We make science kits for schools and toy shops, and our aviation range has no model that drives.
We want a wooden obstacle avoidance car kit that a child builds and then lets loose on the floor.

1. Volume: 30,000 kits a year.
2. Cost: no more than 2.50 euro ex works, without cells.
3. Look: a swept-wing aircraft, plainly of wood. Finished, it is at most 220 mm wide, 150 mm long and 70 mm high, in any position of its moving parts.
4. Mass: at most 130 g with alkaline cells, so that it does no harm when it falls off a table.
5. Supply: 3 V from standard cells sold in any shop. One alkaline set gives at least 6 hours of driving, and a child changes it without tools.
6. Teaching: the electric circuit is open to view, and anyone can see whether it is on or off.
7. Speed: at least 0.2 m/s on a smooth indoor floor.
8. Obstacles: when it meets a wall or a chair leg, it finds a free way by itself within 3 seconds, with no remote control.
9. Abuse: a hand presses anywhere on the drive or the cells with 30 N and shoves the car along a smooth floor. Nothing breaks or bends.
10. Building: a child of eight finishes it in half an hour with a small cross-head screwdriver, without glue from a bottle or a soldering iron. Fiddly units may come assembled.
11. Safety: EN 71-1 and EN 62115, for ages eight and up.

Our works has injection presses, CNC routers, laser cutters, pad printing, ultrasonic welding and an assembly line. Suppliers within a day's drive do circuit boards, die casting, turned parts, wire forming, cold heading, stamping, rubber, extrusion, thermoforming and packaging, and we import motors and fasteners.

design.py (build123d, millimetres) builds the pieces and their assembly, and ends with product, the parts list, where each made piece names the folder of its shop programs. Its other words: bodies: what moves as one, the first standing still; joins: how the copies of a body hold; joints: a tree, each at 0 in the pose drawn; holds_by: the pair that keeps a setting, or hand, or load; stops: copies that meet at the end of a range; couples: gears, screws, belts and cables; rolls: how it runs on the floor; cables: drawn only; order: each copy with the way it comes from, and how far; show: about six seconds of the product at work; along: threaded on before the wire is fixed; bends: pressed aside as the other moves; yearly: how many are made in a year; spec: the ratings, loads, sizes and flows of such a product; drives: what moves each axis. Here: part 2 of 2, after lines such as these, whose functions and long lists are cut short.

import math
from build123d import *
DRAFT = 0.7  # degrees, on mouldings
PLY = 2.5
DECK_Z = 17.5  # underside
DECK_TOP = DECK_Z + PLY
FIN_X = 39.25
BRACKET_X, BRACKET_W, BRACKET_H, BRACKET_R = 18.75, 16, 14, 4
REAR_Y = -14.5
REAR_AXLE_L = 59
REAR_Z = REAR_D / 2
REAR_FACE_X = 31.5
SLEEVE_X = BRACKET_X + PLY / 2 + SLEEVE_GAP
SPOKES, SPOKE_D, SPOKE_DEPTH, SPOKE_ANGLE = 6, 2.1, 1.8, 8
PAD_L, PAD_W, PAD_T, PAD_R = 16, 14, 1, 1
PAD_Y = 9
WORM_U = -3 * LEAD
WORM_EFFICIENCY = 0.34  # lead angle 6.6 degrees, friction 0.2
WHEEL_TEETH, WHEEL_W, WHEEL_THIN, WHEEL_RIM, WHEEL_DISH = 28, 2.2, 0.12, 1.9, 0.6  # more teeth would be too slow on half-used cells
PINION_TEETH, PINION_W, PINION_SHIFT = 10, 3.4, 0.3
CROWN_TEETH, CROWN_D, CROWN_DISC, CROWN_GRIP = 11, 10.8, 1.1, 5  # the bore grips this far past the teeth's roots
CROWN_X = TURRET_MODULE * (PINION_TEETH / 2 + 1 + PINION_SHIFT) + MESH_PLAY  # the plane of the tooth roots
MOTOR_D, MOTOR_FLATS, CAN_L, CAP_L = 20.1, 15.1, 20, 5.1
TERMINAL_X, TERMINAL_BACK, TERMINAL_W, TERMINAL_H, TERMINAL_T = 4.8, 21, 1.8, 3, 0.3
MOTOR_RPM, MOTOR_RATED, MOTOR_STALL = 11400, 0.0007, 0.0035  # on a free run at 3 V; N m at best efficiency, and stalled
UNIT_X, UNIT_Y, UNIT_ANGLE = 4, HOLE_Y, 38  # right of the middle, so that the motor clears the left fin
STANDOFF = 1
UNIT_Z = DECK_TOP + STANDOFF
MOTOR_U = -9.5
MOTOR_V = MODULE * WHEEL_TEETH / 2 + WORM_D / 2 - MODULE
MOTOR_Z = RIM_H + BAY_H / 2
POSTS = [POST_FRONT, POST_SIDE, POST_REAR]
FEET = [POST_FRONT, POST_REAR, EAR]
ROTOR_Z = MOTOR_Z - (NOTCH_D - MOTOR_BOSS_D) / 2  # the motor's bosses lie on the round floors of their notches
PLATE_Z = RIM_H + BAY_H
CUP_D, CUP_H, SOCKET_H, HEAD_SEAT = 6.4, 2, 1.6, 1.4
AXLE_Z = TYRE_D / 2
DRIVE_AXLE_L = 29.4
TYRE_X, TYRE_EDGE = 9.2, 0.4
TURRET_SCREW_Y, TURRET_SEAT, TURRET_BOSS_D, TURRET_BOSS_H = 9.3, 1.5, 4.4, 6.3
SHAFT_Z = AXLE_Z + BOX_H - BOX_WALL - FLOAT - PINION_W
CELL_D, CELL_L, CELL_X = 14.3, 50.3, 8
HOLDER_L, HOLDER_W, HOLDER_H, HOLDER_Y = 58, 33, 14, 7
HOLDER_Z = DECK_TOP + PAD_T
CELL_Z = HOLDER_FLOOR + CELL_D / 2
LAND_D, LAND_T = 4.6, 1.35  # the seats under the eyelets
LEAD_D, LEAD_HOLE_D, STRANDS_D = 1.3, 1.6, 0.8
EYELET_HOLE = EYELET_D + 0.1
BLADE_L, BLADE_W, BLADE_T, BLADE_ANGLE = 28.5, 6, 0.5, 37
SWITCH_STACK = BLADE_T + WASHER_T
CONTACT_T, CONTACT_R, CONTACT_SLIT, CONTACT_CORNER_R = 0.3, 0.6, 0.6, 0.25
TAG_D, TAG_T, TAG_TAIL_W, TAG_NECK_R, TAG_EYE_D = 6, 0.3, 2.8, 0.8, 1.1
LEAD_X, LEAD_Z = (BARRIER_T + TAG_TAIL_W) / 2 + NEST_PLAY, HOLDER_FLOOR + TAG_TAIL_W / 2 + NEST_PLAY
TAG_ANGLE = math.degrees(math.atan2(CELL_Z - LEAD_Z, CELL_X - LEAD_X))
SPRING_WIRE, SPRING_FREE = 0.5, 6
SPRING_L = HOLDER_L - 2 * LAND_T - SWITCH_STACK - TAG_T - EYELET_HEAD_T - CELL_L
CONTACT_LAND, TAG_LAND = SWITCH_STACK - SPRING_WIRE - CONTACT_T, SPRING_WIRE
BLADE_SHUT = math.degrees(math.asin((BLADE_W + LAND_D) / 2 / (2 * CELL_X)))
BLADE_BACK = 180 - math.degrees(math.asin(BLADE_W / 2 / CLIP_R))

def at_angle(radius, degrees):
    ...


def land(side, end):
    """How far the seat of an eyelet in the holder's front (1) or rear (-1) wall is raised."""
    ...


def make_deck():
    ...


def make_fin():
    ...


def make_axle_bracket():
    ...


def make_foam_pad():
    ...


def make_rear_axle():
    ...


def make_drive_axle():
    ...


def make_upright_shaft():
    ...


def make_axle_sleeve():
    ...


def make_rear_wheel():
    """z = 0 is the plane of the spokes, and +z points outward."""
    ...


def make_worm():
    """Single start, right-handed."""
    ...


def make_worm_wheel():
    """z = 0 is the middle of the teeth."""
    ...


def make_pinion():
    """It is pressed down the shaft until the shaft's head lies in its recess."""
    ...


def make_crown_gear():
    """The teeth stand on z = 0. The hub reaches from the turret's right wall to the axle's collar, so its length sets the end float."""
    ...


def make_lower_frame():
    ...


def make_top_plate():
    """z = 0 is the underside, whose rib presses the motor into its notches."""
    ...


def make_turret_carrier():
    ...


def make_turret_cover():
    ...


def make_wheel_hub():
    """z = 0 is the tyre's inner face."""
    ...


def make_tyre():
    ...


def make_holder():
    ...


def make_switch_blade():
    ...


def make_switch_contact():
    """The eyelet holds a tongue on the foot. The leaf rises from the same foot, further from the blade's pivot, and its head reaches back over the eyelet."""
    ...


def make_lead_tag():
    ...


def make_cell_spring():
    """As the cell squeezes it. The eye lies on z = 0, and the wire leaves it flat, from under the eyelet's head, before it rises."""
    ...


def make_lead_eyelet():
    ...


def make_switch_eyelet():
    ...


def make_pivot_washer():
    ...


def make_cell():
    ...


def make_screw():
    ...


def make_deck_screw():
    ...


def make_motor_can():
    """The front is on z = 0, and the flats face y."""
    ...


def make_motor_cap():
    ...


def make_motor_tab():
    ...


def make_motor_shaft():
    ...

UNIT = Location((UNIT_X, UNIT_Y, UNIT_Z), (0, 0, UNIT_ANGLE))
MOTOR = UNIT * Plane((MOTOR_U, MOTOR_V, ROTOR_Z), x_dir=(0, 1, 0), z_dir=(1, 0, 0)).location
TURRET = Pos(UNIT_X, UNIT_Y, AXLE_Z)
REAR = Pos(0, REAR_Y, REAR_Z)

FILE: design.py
HOLDER = Pos(0, HOLDER_Y, HOLDER_Z)
SIDES = (-1, 1)


def outward(side, x):
    """On an axle, x from its middle, with z pointing to that side."""
    return Pos(side * x, 0, 0) * Rot(0, 90 * side, 0)


def on_land(side, end, height=0):
    """At an eyelet inside the holder's front (1) or rear (-1) wall, with y up and z pointing to the cell."""
    return HOLDER * Plane((side * CELL_X, end * (HOLDER_L / 2 - LAND_T - height), CELL_Z), x_dir=(end, 0, 0), z_dir=(0, -end, 0)).location


def in_unit(u, v, z):
    return list((UNIT * Pos(u, v, z)).position)


if __name__ == "__main__":
    fin, bracket, pad, screw, cell, spring = make_fin(), make_axle_bracket(), make_foam_pad(), make_screw(), make_cell(), make_cell_spring()
    rear_wheel, sleeve, hub, tyre, deck_screw = make_rear_wheel(), make_axle_sleeve(), make_wheel_hub(), make_tyre(), make_deck_screw()
    tab, tag, lead_eyelet, switch_eyelet = make_motor_tab(), make_lead_tag(), make_lead_eyelet(), make_switch_eyelet()
    assembly = Compound(children=[
        Pos(0, 0, DECK_Z) * make_deck(),  # Deck-1
        *[Pos(side * FIN_X - PLY / 2, 0, DECK_TOP) * Plane.YZ.location * fin for side in SIDES],  # Fin
        *[Pos(side * BRACKET_X - PLY / 2, REAR_Y, DECK_Z) * Plane.YZ.location * bracket for side in SIDES],  # Axle bracket
        REAR * outward(1, -REAR_AXLE_L / 2) * make_rear_axle(),  # Rear axle-1
        *[REAR * outward(side, SLEEVE_X) * sleeve for side in SIDES],  # Axle sleeve
        *[REAR * Rot(-SPOKE_ANGLE, 0, 0) * outward(side, REAR_FACE_X - SPOKE_DEPTH) * Rot(0, 0, 90) * rear_wheel for side in SIDES],  # Rear wheel
        *[HOLDER * Pos(0, side * PAD_Y, -PAD_T) * pad for side in SIDES],  # Foam pad
        UNIT * make_lower_frame(),  # Lower frame-1
        *[UNIT * Pos(u, v, -STANDOFF - PLY) * Rot(180, 0, 0) * deck_screw for u, v in FEET],  # Deck screw
        UNIT * Pos(0, 0, PLATE_Z) * make_top_plate(),  # Top plate-1
        *[UNIT * Pos(u, v, PLATE_Z + HEAD_SEAT) * screw for u, v in POSTS],  # Screw
        MOTOR * make_motor_can(),  # Motor can-1
        MOTOR * make_motor_cap(),  # Motor cap-1
        *[MOTOR * Pos(side * TERMINAL_X, MOTOR_FLATS / 2 - 0.3, -TERMINAL_BACK) * tab for side in SIDES],  # Motor tab
        MOTOR * make_motor_shaft(),  # Motor shaft-1
        MOTOR * Pos(0, 0, WORM_U - MOTOR_U) * Rot(0, 0, 180) * make_worm(),  # Worm-1
        UNIT * Pos(0, 0, MOTOR_Z) * Rot(0, 0, 90) * make_worm_wheel(),  # Worm wheel-1
        Pos(UNIT_X, UNIT_Y, SHAFT_Z) * make_upright_shaft(),  # Upright shaft-1
        Pos(UNIT_X, UNIT_Y, SHAFT_Z) * Rot(0, 0, 180 / PINION_TEETH) * make_pinion(),  # Pinion-1
        TURRET * make_turret_carrier(),  # Turret carrier-1
        TURRET * make_turret_cover(),  # Turret cover-1
        *[TURRET * Pos(0, side * TURRET_SCREW_Y, -TURRET_SEAT) * Rot(180, 0, 0) * screw for side in SIDES],  # Screw
        TURRET * outward(1, -DRIVE_AXLE_L / 2) * make_drive_axle(),  # Drive axle-1
        TURRET * outward(-1, -CROWN_X) * make_crown_gear(),  # Crown gear-1
        *[TURRET * outward(side, TYRE_X) * hub for side in SIDES],  # Wheel hub
        *[TURRET * outward(side, TYRE_X) * tyre for side in SIDES],  # Tyre
        HOLDER * make_holder(),  # Holder-1
        on_land(-1, -1) * Rot(0, 0, 180 - BLADE_ANGLE) * make_switch_blade(),  # Switch blade-1
        on_land(-1, -1, BLADE_T) * make_pivot_washer(),  # Pivot washer-1
        on_land(1, -1, CONTACT_LAND) * Rot(-DRAFT, 0, 0) * make_switch_contact(),  # Switch contact-1
        *[on_land(side, -1, SWITCH_STACK) * switch_eyelet for side in SIDES],  # Switch eyelet
        *[on_land(side, 1, land(side, 1)) * Rot(0, 0, -90 - side * (90 - TAG_ANGLE)) * tag for side in SIDES],  # Lead tag
        *[on_land(side, 1, TAG_T + SPRING_WIRE) * lead_eyelet for side in SIDES],  # Lead eyelet
        on_land(-1, 1, TAG_T) * spring,  # Cell spring-1
        on_land(1, -1, CONTACT_LAND + CONTACT_T) * spring,  # Cell spring-2
        on_land(-1, 1, TAG_T + SPRING_L) * cell,  # Cell-1
        on_land(1, -1, CONTACT_LAND + CONTACT_T + SPRING_L) * cell,  # Cell-2
    ])


def made(name, material, finish, **more):
    return {name: {"folder": name.lower().replace(" ", "_"), "material": material, "finish": finish, **more}}


def pressed(shaft, *hubs):
    return [[hub, shaft, "press"] for hub in hubs]


def put(copies, way=None, travel=None, **more):
    return {"put": copies.split(", "), **({"from": way, "travel": travel} if way else {}), **more}


def lead(finish, side, way):
    """The strands and their sheath, from a tag in the holder's front wall, round the rear post, to a tab of the motor. The last stretch is stripped."""
    start = [side * LEAD_X, TAG_Y - land(side, 1), EXIT_Z], Y
    end = in_unit(TAB_U, MOTOR_V + side * TERMINAL_X, TAB_Z), U
    return [{"d": d, "finish": look, "through": [["chassis", *point] for point in points]}
            for d, look, points in ((STRANDS_D, "copper", (start, *way, end)), (LEAD_D, finish, (start, *way)))]


MOTOR_130 = "toy DC motor FA-130 with top tabs, knurled shaft 2 x 11.8, 3 V, 12000 rpm, 2.1 A stalled"
EYELET = {"material": "brass", "finish": "brass", "grams": 0.1, "set": True}
X, Y, Z, BACK_X, BACK_Y, BACK_Z = [1, 0, 0], [0, 1, 0], [0, 0, 1], [-1, 0, 0], [0, -1, 0], [0, 0, -1]
U = [*at_angle(1, UNIT_ANGLE), 0]
TAB_U, TAB_Z = MOTOR_U - TERMINAL_BACK, ROTOR_Z + MOTOR_FLATS / 2 - 0.3 + TERMINAL_H - TERMINAL_W / 2
TAG_Y, EXIT_Z = HOLDER_Y + HOLDER_L / 2 - LAND_T, HOLDER_Z + LEAD_Z

product = {
    "name": "Wooden obstacle avoidance car kit",
    "yearly": 30000,
    "pieces": {
        **made("Deck", "plywood", "#ecdcbc plywood"),
        **made("Fin", "plywood", "#ecdcbc plywood"),
        **made("Axle bracket", "plywood", "#ecdcbc plywood"),
        **made("Foam pad", "foam", "white foam"),
        **made("Rear axle", "cold-heading steel C10C", "nickel"),
        **made("Drive axle", "cold-heading steel C10C", "nickel"),
        **made("Upright shaft", "cold-heading steel C10C", "nickel"),
        **made("Axle sleeve", "HDPE", "#f07818 plastic"),
        **made("Rear wheel", "HDPE", "#ee2a20 plastic"),
        **made("Lower frame", "ABS", "black plastic"),
        **made("Top plate", "ABS", "black plastic"),
        **made("Turret carrier", "ABS", "black plastic"),
        **made("Turret cover", "ABS", "black plastic"),
        **made("Worm", "acetal (POM)", "white plastic"),
        **made("Worm wheel", "acetal (POM)", "#e0d838 plastic"),
        **made("Pinion", "acetal (POM)", "white plastic"),
        **made("Crown gear", "acetal (POM)", "white plastic"),
        **made("Wheel hub", "PP", "#8c2028 plastic"),
        **made("Tyre", "rubber NR", "black rubber"),
        **made("Holder", "ABS", "black plastic"),
        **made("Switch blade", "steel DC01", "nickel"),
        **made("Switch contact", "phosphor bronze", "nickel", flexible=True),
        **made("Lead tag", "brass C260", "brass"),
        "Motor can": {"bought": MOTOR_130, "material": "steel", "finish": "zinc steel", "grams": 14.5},
        "Motor cap": {"bought": MOTOR_130, "material": "PA6", "finish": "black plastic", "grams": 1.6},
        "Motor tab": {"bought": MOTOR_130, "material": "copper", "finish": "copper", "grams": 0.012},
        "Motor shaft": {"bought": MOTOR_130, "material": "steel", "finish": "steel", "grams": 0.8},
        "Screw": {"bought": "TAPPING 2x6", "finish": "nickel"},
        "Deck screw": {"bought": "TAPPING 2.2x8", "finish": "nickel"},
        "Pivot washer": {"bought": "ISO7089 M2.5", "finish": "nickel"},
        "Cell spring": {"bought": f"conical battery spring for AA, wire {SPRING_WIRE}, 7 across, free length {SPRING_FREE}, rivet eye {EYELET_HOLE}",
                        "material": "spring steel", "finish": "nickel", "grams": 0.09},
        "Lead eyelet": {"bought": "brass eyelet (tubular rivet) 2.5 x 0.3 x 3.5, star set", **EYELET},
        "Switch eyelet": {"bought": "brass eyelet (tubular rivet) 2.5 x 0.3 x 4, star set", **EYELET},
        "Cell": {"bought": "CELL AA", "finish": "#34305c paint", "grams": 17},
    },
    "bodies": {
        "chassis": ["Deck-1"],
        "rear wheels": ["Rear axle-1", "Axle sleeve-1", "Axle sleeve-2", "Rear wheel-1", "Rear wheel-2"],
        "rotor": ["Motor shaft-1", "Worm-1"],
        "shaft": ["Upright shaft-1", "Worm wheel-1", "Pinion-1"],
        "turret": ["Turret carrier-1", "Turret cover-1", "Screw-4", "Screw-5"],
        "drive wheels": ["Drive axle-1", "Crown gear-1", "Wheel hub-1", "Wheel hub-2", "Tyre-1", "Tyre-2"],
        "blade": ["Switch blade-1"],
    },
    "joins": [
        *pressed("Deck-1", "Fin-1", "Fin-2", "Axle bracket-1", "Axle bracket-2"),
        *pressed("Rear axle-1", "Axle sleeve-1", "Axle sleeve-2", "Rear wheel-1", "Rear wheel-2"),
        *pressed("Motor shaft-1", "Worm-1"),
        *pressed("Upright shaft-1", "Worm wheel-1", "Pinion-1"),
        *pressed("Drive axle-1", "Crown gear-1", "Wheel hub-1", "Wheel hub-2"),
        *[[f"Tyre-{k}", f"Wheel hub-{k}", "press"] for k in (1, 2)],  # stretched on, and driven by the hub's ribs
        *[[f"Foam pad-{k}", other, "glue"] for k in (1, 2) for other in ("Deck-1", "Holder-1")],  # the tape's own adhesive
        *[[f"{kind} eyelet-{k}", "Holder-1", "stake"] for kind in ("Lead", "Switch") for k in (1, 2)],
        *[[f"Lead eyelet-{k}", f"Lead tag-{k}", "stake"] for k in (1, 2)],
        ["Switch eyelet-2", "Switch contact-1", "stake"],
        ["Lead eyelet-1", "Cell spring-1", "stake"], ["Switch eyelet-2", "Cell spring-2", "stake"],
        ["Cell-1", "Holder-1", "snap"], ["Cell-2", "Holder-1", "snap"],
    ],
    # Bump and go: the turret swivels on the upright shaft, whose pinion meshes with the crown gear on the turret's axle.
    # On a free run the turret stands still against the deck, and the wheels turn once for 31 turns of the motor: 0.31 m/s.
    # The car stands on its rear wheels and the turret's right bearing, which leaves the left tyre 18% of the nose's weight whichever way
    # the turret points. At a wall that tyre slips, and the mesh carries the turret round with the shaft until it points along a free path.
    "joints": [
        {"name": "rear axle", "type": "hinge", "on": "chassis", "moves": "rear wheels", "at": [0, REAR_Y, REAR_Z], "axis": BACK_X},
        {"name": "swivel", "type": "hinge", "on": "shaft", "moves": "turret", "at": [UNIT_X, UNIT_Y, UNIT_Z], "axis": Z},
        {"name": "drive axle", "type": "hinge", "on": "turret", "moves": "drive wheels", "at": [UNIT_X, UNIT_Y, AXLE_Z], "axis": BACK_X},
        {"name": "upright shaft", "type": "hinge", "on": "chassis", "moves": "shaft", "at": [UNIT_X, UNIT_Y, UNIT_Z + MOTOR_Z], "axis": Z},
        {"name": "motor", "type": "hinge", "on": "chassis", "moves": "rotor", "at": in_unit(MOTOR_U, MOTOR_V, ROTOR_Z), "axis": U},
        # The blade is kept by friction: its eyelet and the left cell's spring press washer and blade on the land. Shut, the contact grips it too.
        {"name": "switch", "type": "hinge", "on": "chassis", "moves": "blade", "at": list(on_land(-1, -1).position), "axis": BACK_Y,
         "range": [BLADE_SHUT - BLADE_ANGLE, BLADE_BACK - BLADE_ANGLE], "holds_by": ["Pivot washer-1", "Switch blade-1"]},
    ],
    "stops": [{"joint": "switch", "at": end - BLADE_ANGLE, "between": ["Switch blade-1", "Holder-1"]} for end in (BLADE_SHUT, BLADE_BACK)],
    "bends": [["Switch contact-1", "Switch blade-1"]],
    "couples": [
        {"follows": "upright shaft", "drive": "motor", "ratio": 1 / WHEEL_TEETH, "between": ["Worm wheel-1", "Worm-1"]},
        {"follows": "drive axle", "drive": "swivel", "ratio": -PINION_TEETH / CROWN_TEETH, "between": ["Crown gear-1", "Pinion-1"]},
    ],
    "drives": [{"joint": "motor", "by": ["Motor can-1", "Motor shaft-1"], "rated": MOTOR_RATED, "peak": MOTOR_STALL, "speed": 6 * MOTOR_RPM}],
    "rolls": {"along": Y, "driven_by": "drive axle",
              "wheels": [[joint, f"{wheel}-{k}"] for joint, wheel in (("drive axle", "Tyre"), ("rear axle", "Rear wheel")) for k in (1, 2)]},
    # One rail: two AA cells in series, 3 V, 0.24 A running. Cell-2 plus, front right eyelet and tag, red lead with its fuse, motor,
    # black lead, front left tag and spring, Cell-1 minus. The knife switch links Cell-1 plus to Cell-2 minus, and is the only stop.
    # The resettable fuse holds 0.5 A, trips at 1 A and has 0.7 ohm at most. It comes soldered into the red lead, under a sleeve,
    # and is drawn as a thick stretch of that lead. The leads are soldered to the tags before these
    # are riveted in, and the builder twists their bare ends on the motor's tabs; the solder and the twist aren't drawn
    "cables": [
        {"d": 3, "finish": "white plastic", "through": [["chassis", [LEAD_X, y, 23.7], Y] for y in (37, 43)]},  # the fuse in its sleeve
        *lead("red plastic", 1, [([LEAD_X, 43, 23.7], Y), ([-2.4, 48, 26], BACK_X), ([-9, 38.3, 28.3], [-1, -0.7, 0.2]), ([-15, 36.85, 28.5], BACK_X),
                                 ([-25, 34.5, 28.5], BACK_X), ([-33, 39.5, 31], [-0.5, 1, 0.5]), ([-35, 46.5, 37.5], [0.2, 0.7, 1])]),
        *lead("black plastic", -1, [([-LEAD_X, 36.6, EXIT_Z], Y), ([-6, 40.5, 24.5], [-1, 0, 0.3]), ([-10.5, 38.2, 26.2], [-1, -0.6, 0.2]), ([-15, 36.85, 26.6], BACK_X),
                                    ([-23, 33, 26.6], BACK_X), ([-28.5, 36, 33], [-0.2, 0.3, 1]), ([-27.5, 39, 39], [0.5, 0.5, 1])]),
    ],
    "order": [
        {"group": "drive wheels", "steps": [
            put("Drive axle-1"), put("Crown gear-1", X, 22), put("Wheel hub-1", BACK_X, 8), put("Wheel hub-2", X, 8),
            put("Tyre-1", BACK_X, 7), put("Tyre-2", X, 7)]},
        {"group": "upright shaft", "steps": [put("Upright shaft-1"), put("Pinion-1", Z, 31)]},
        {"group": "motor", "steps": [put("Motor can-1, Motor cap-1, Motor tab-1, Motor tab-2, Motor shaft-1"), put("Worm-1", U, 10)]},
        # Plastic-safe silicone grease goes on the turret's shoulder and spigot, the bearings and both meshes, and stays off knurls and tyres
        # The worm wheel is pressed on while the turret is still open, with an anvil under the shaft's head
        {"group": "drive unit", "steps": [
            put("Turret carrier-1"), put("@upright shaft", BACK_Z, 34), put("Lower frame-1", Z, 21), put("Worm wheel-1", Z, 12),
            put("@drive wheels", BACK_Z, 10), put("Turret cover-1", BACK_Z, 10), put("Screw-4, Screw-5", BACK_Z, 12),
            put("@motor", Z, 20), put("Top plate-1", Z, 8), put("Screw-1, Screw-2, Screw-3", Z, 8)]},
        # Each eyelet is the pilot of what it holds: the parts are threaded on its shank, and it is set once it is through the wall
        {"group": "pivot", "steps": [put("Switch eyelet-1"), put("Pivot washer-1", BACK_Y, 4), put("Switch blade-1", BACK_Y, 4)]},
        {"group": "rear spring", "steps": [put("Switch eyelet-2"), put("Cell spring-2", BACK_Y, 7)]},
        {"group": "minus terminal", "steps": [put("Lead eyelet-1"), put("Cell spring-1", Y, 7), put("Lead tag-1", Y, 4)]},
        {"group": "plus terminal", "steps": [put("Lead eyelet-2"), put("Lead tag-2", Y, 4)]},
        {"group": "holder", "steps": [
            put("Holder-1"), put("Switch contact-1", Z, 14), put("@rear spring", Y, 5), put("@pivot", Y, 5),
            put("@minus terminal", BACK_Y, 5), put("@plus terminal", BACK_Y, 5), put("Foam pad-1, Foam pad-2", BACK_Z, 3)]},
        {"group": "rear wheels", "steps": [
            put("Rear axle-1"), put("Axle bracket-1", BACK_X, 13), put("Axle bracket-2", X, 13), put("Axle sleeve-1", BACK_X, 10),
            put("Axle sleeve-2", X, 10), put("Rear wheel-1", BACK_X, 7), put("Rear wheel-2", X, 7)]},
        put("Deck-1"),
        put("@rear wheels", BACK_Z, 10),
        put("@drive unit", path=[[0, 0, 0.5], [-UNIT_X, 0, 0], [0, 0, 25]]),
        put("Deck screw-1, Deck screw-2, Deck screw-3", BACK_Z, 20),
        put("@holder", Z, 30),
        put("Fin-1, Fin-2", Z, 5),
        # Each cell goes in aslant, between the divider and its clips
        *[put(f"Cell-{k}", path=[[-side * 1.8, 0, 5.1], [0, 0, 15]]) for k, side in enumerate(SIDES, 1)],
    ],
    "show": [
        {"move": {"switch": BLADE_SHUT - BLADE_ANGLE}, "seconds": 0.6},  # switch on
        {"move": {"motor": 720 * WHEEL_TEETH, "swivel": -720}, "seconds": 2, "steady": True},  # a free run
        {"move": {"motor": 1080 * WHEEL_TEETH}, "seconds": 1.5, "steady": True},  # blocked: the wheels stand and the turret hunts round
        {"move": {"motor": 1800 * WHEEL_TEETH, "swivel": -1440}, "seconds": 1.5, "steady": True},  # free again
        {"move": {"switch": 55}, "seconds": 0.6},  # switch off
    ],
    "spec": {"size": [195, None, None], "grams": 100, "volts": 3,
             "loads": [*({"on": copy, "newtons": 30, "way": BACK_Z} for copy in ("Top plate-1", "Holder-1")),
                       {"joint": "upright shaft", "newton_metres": round(MOTOR_STALL * WHEEL_TEETH * WORM_EFFICIENCY, 3)}]},
}
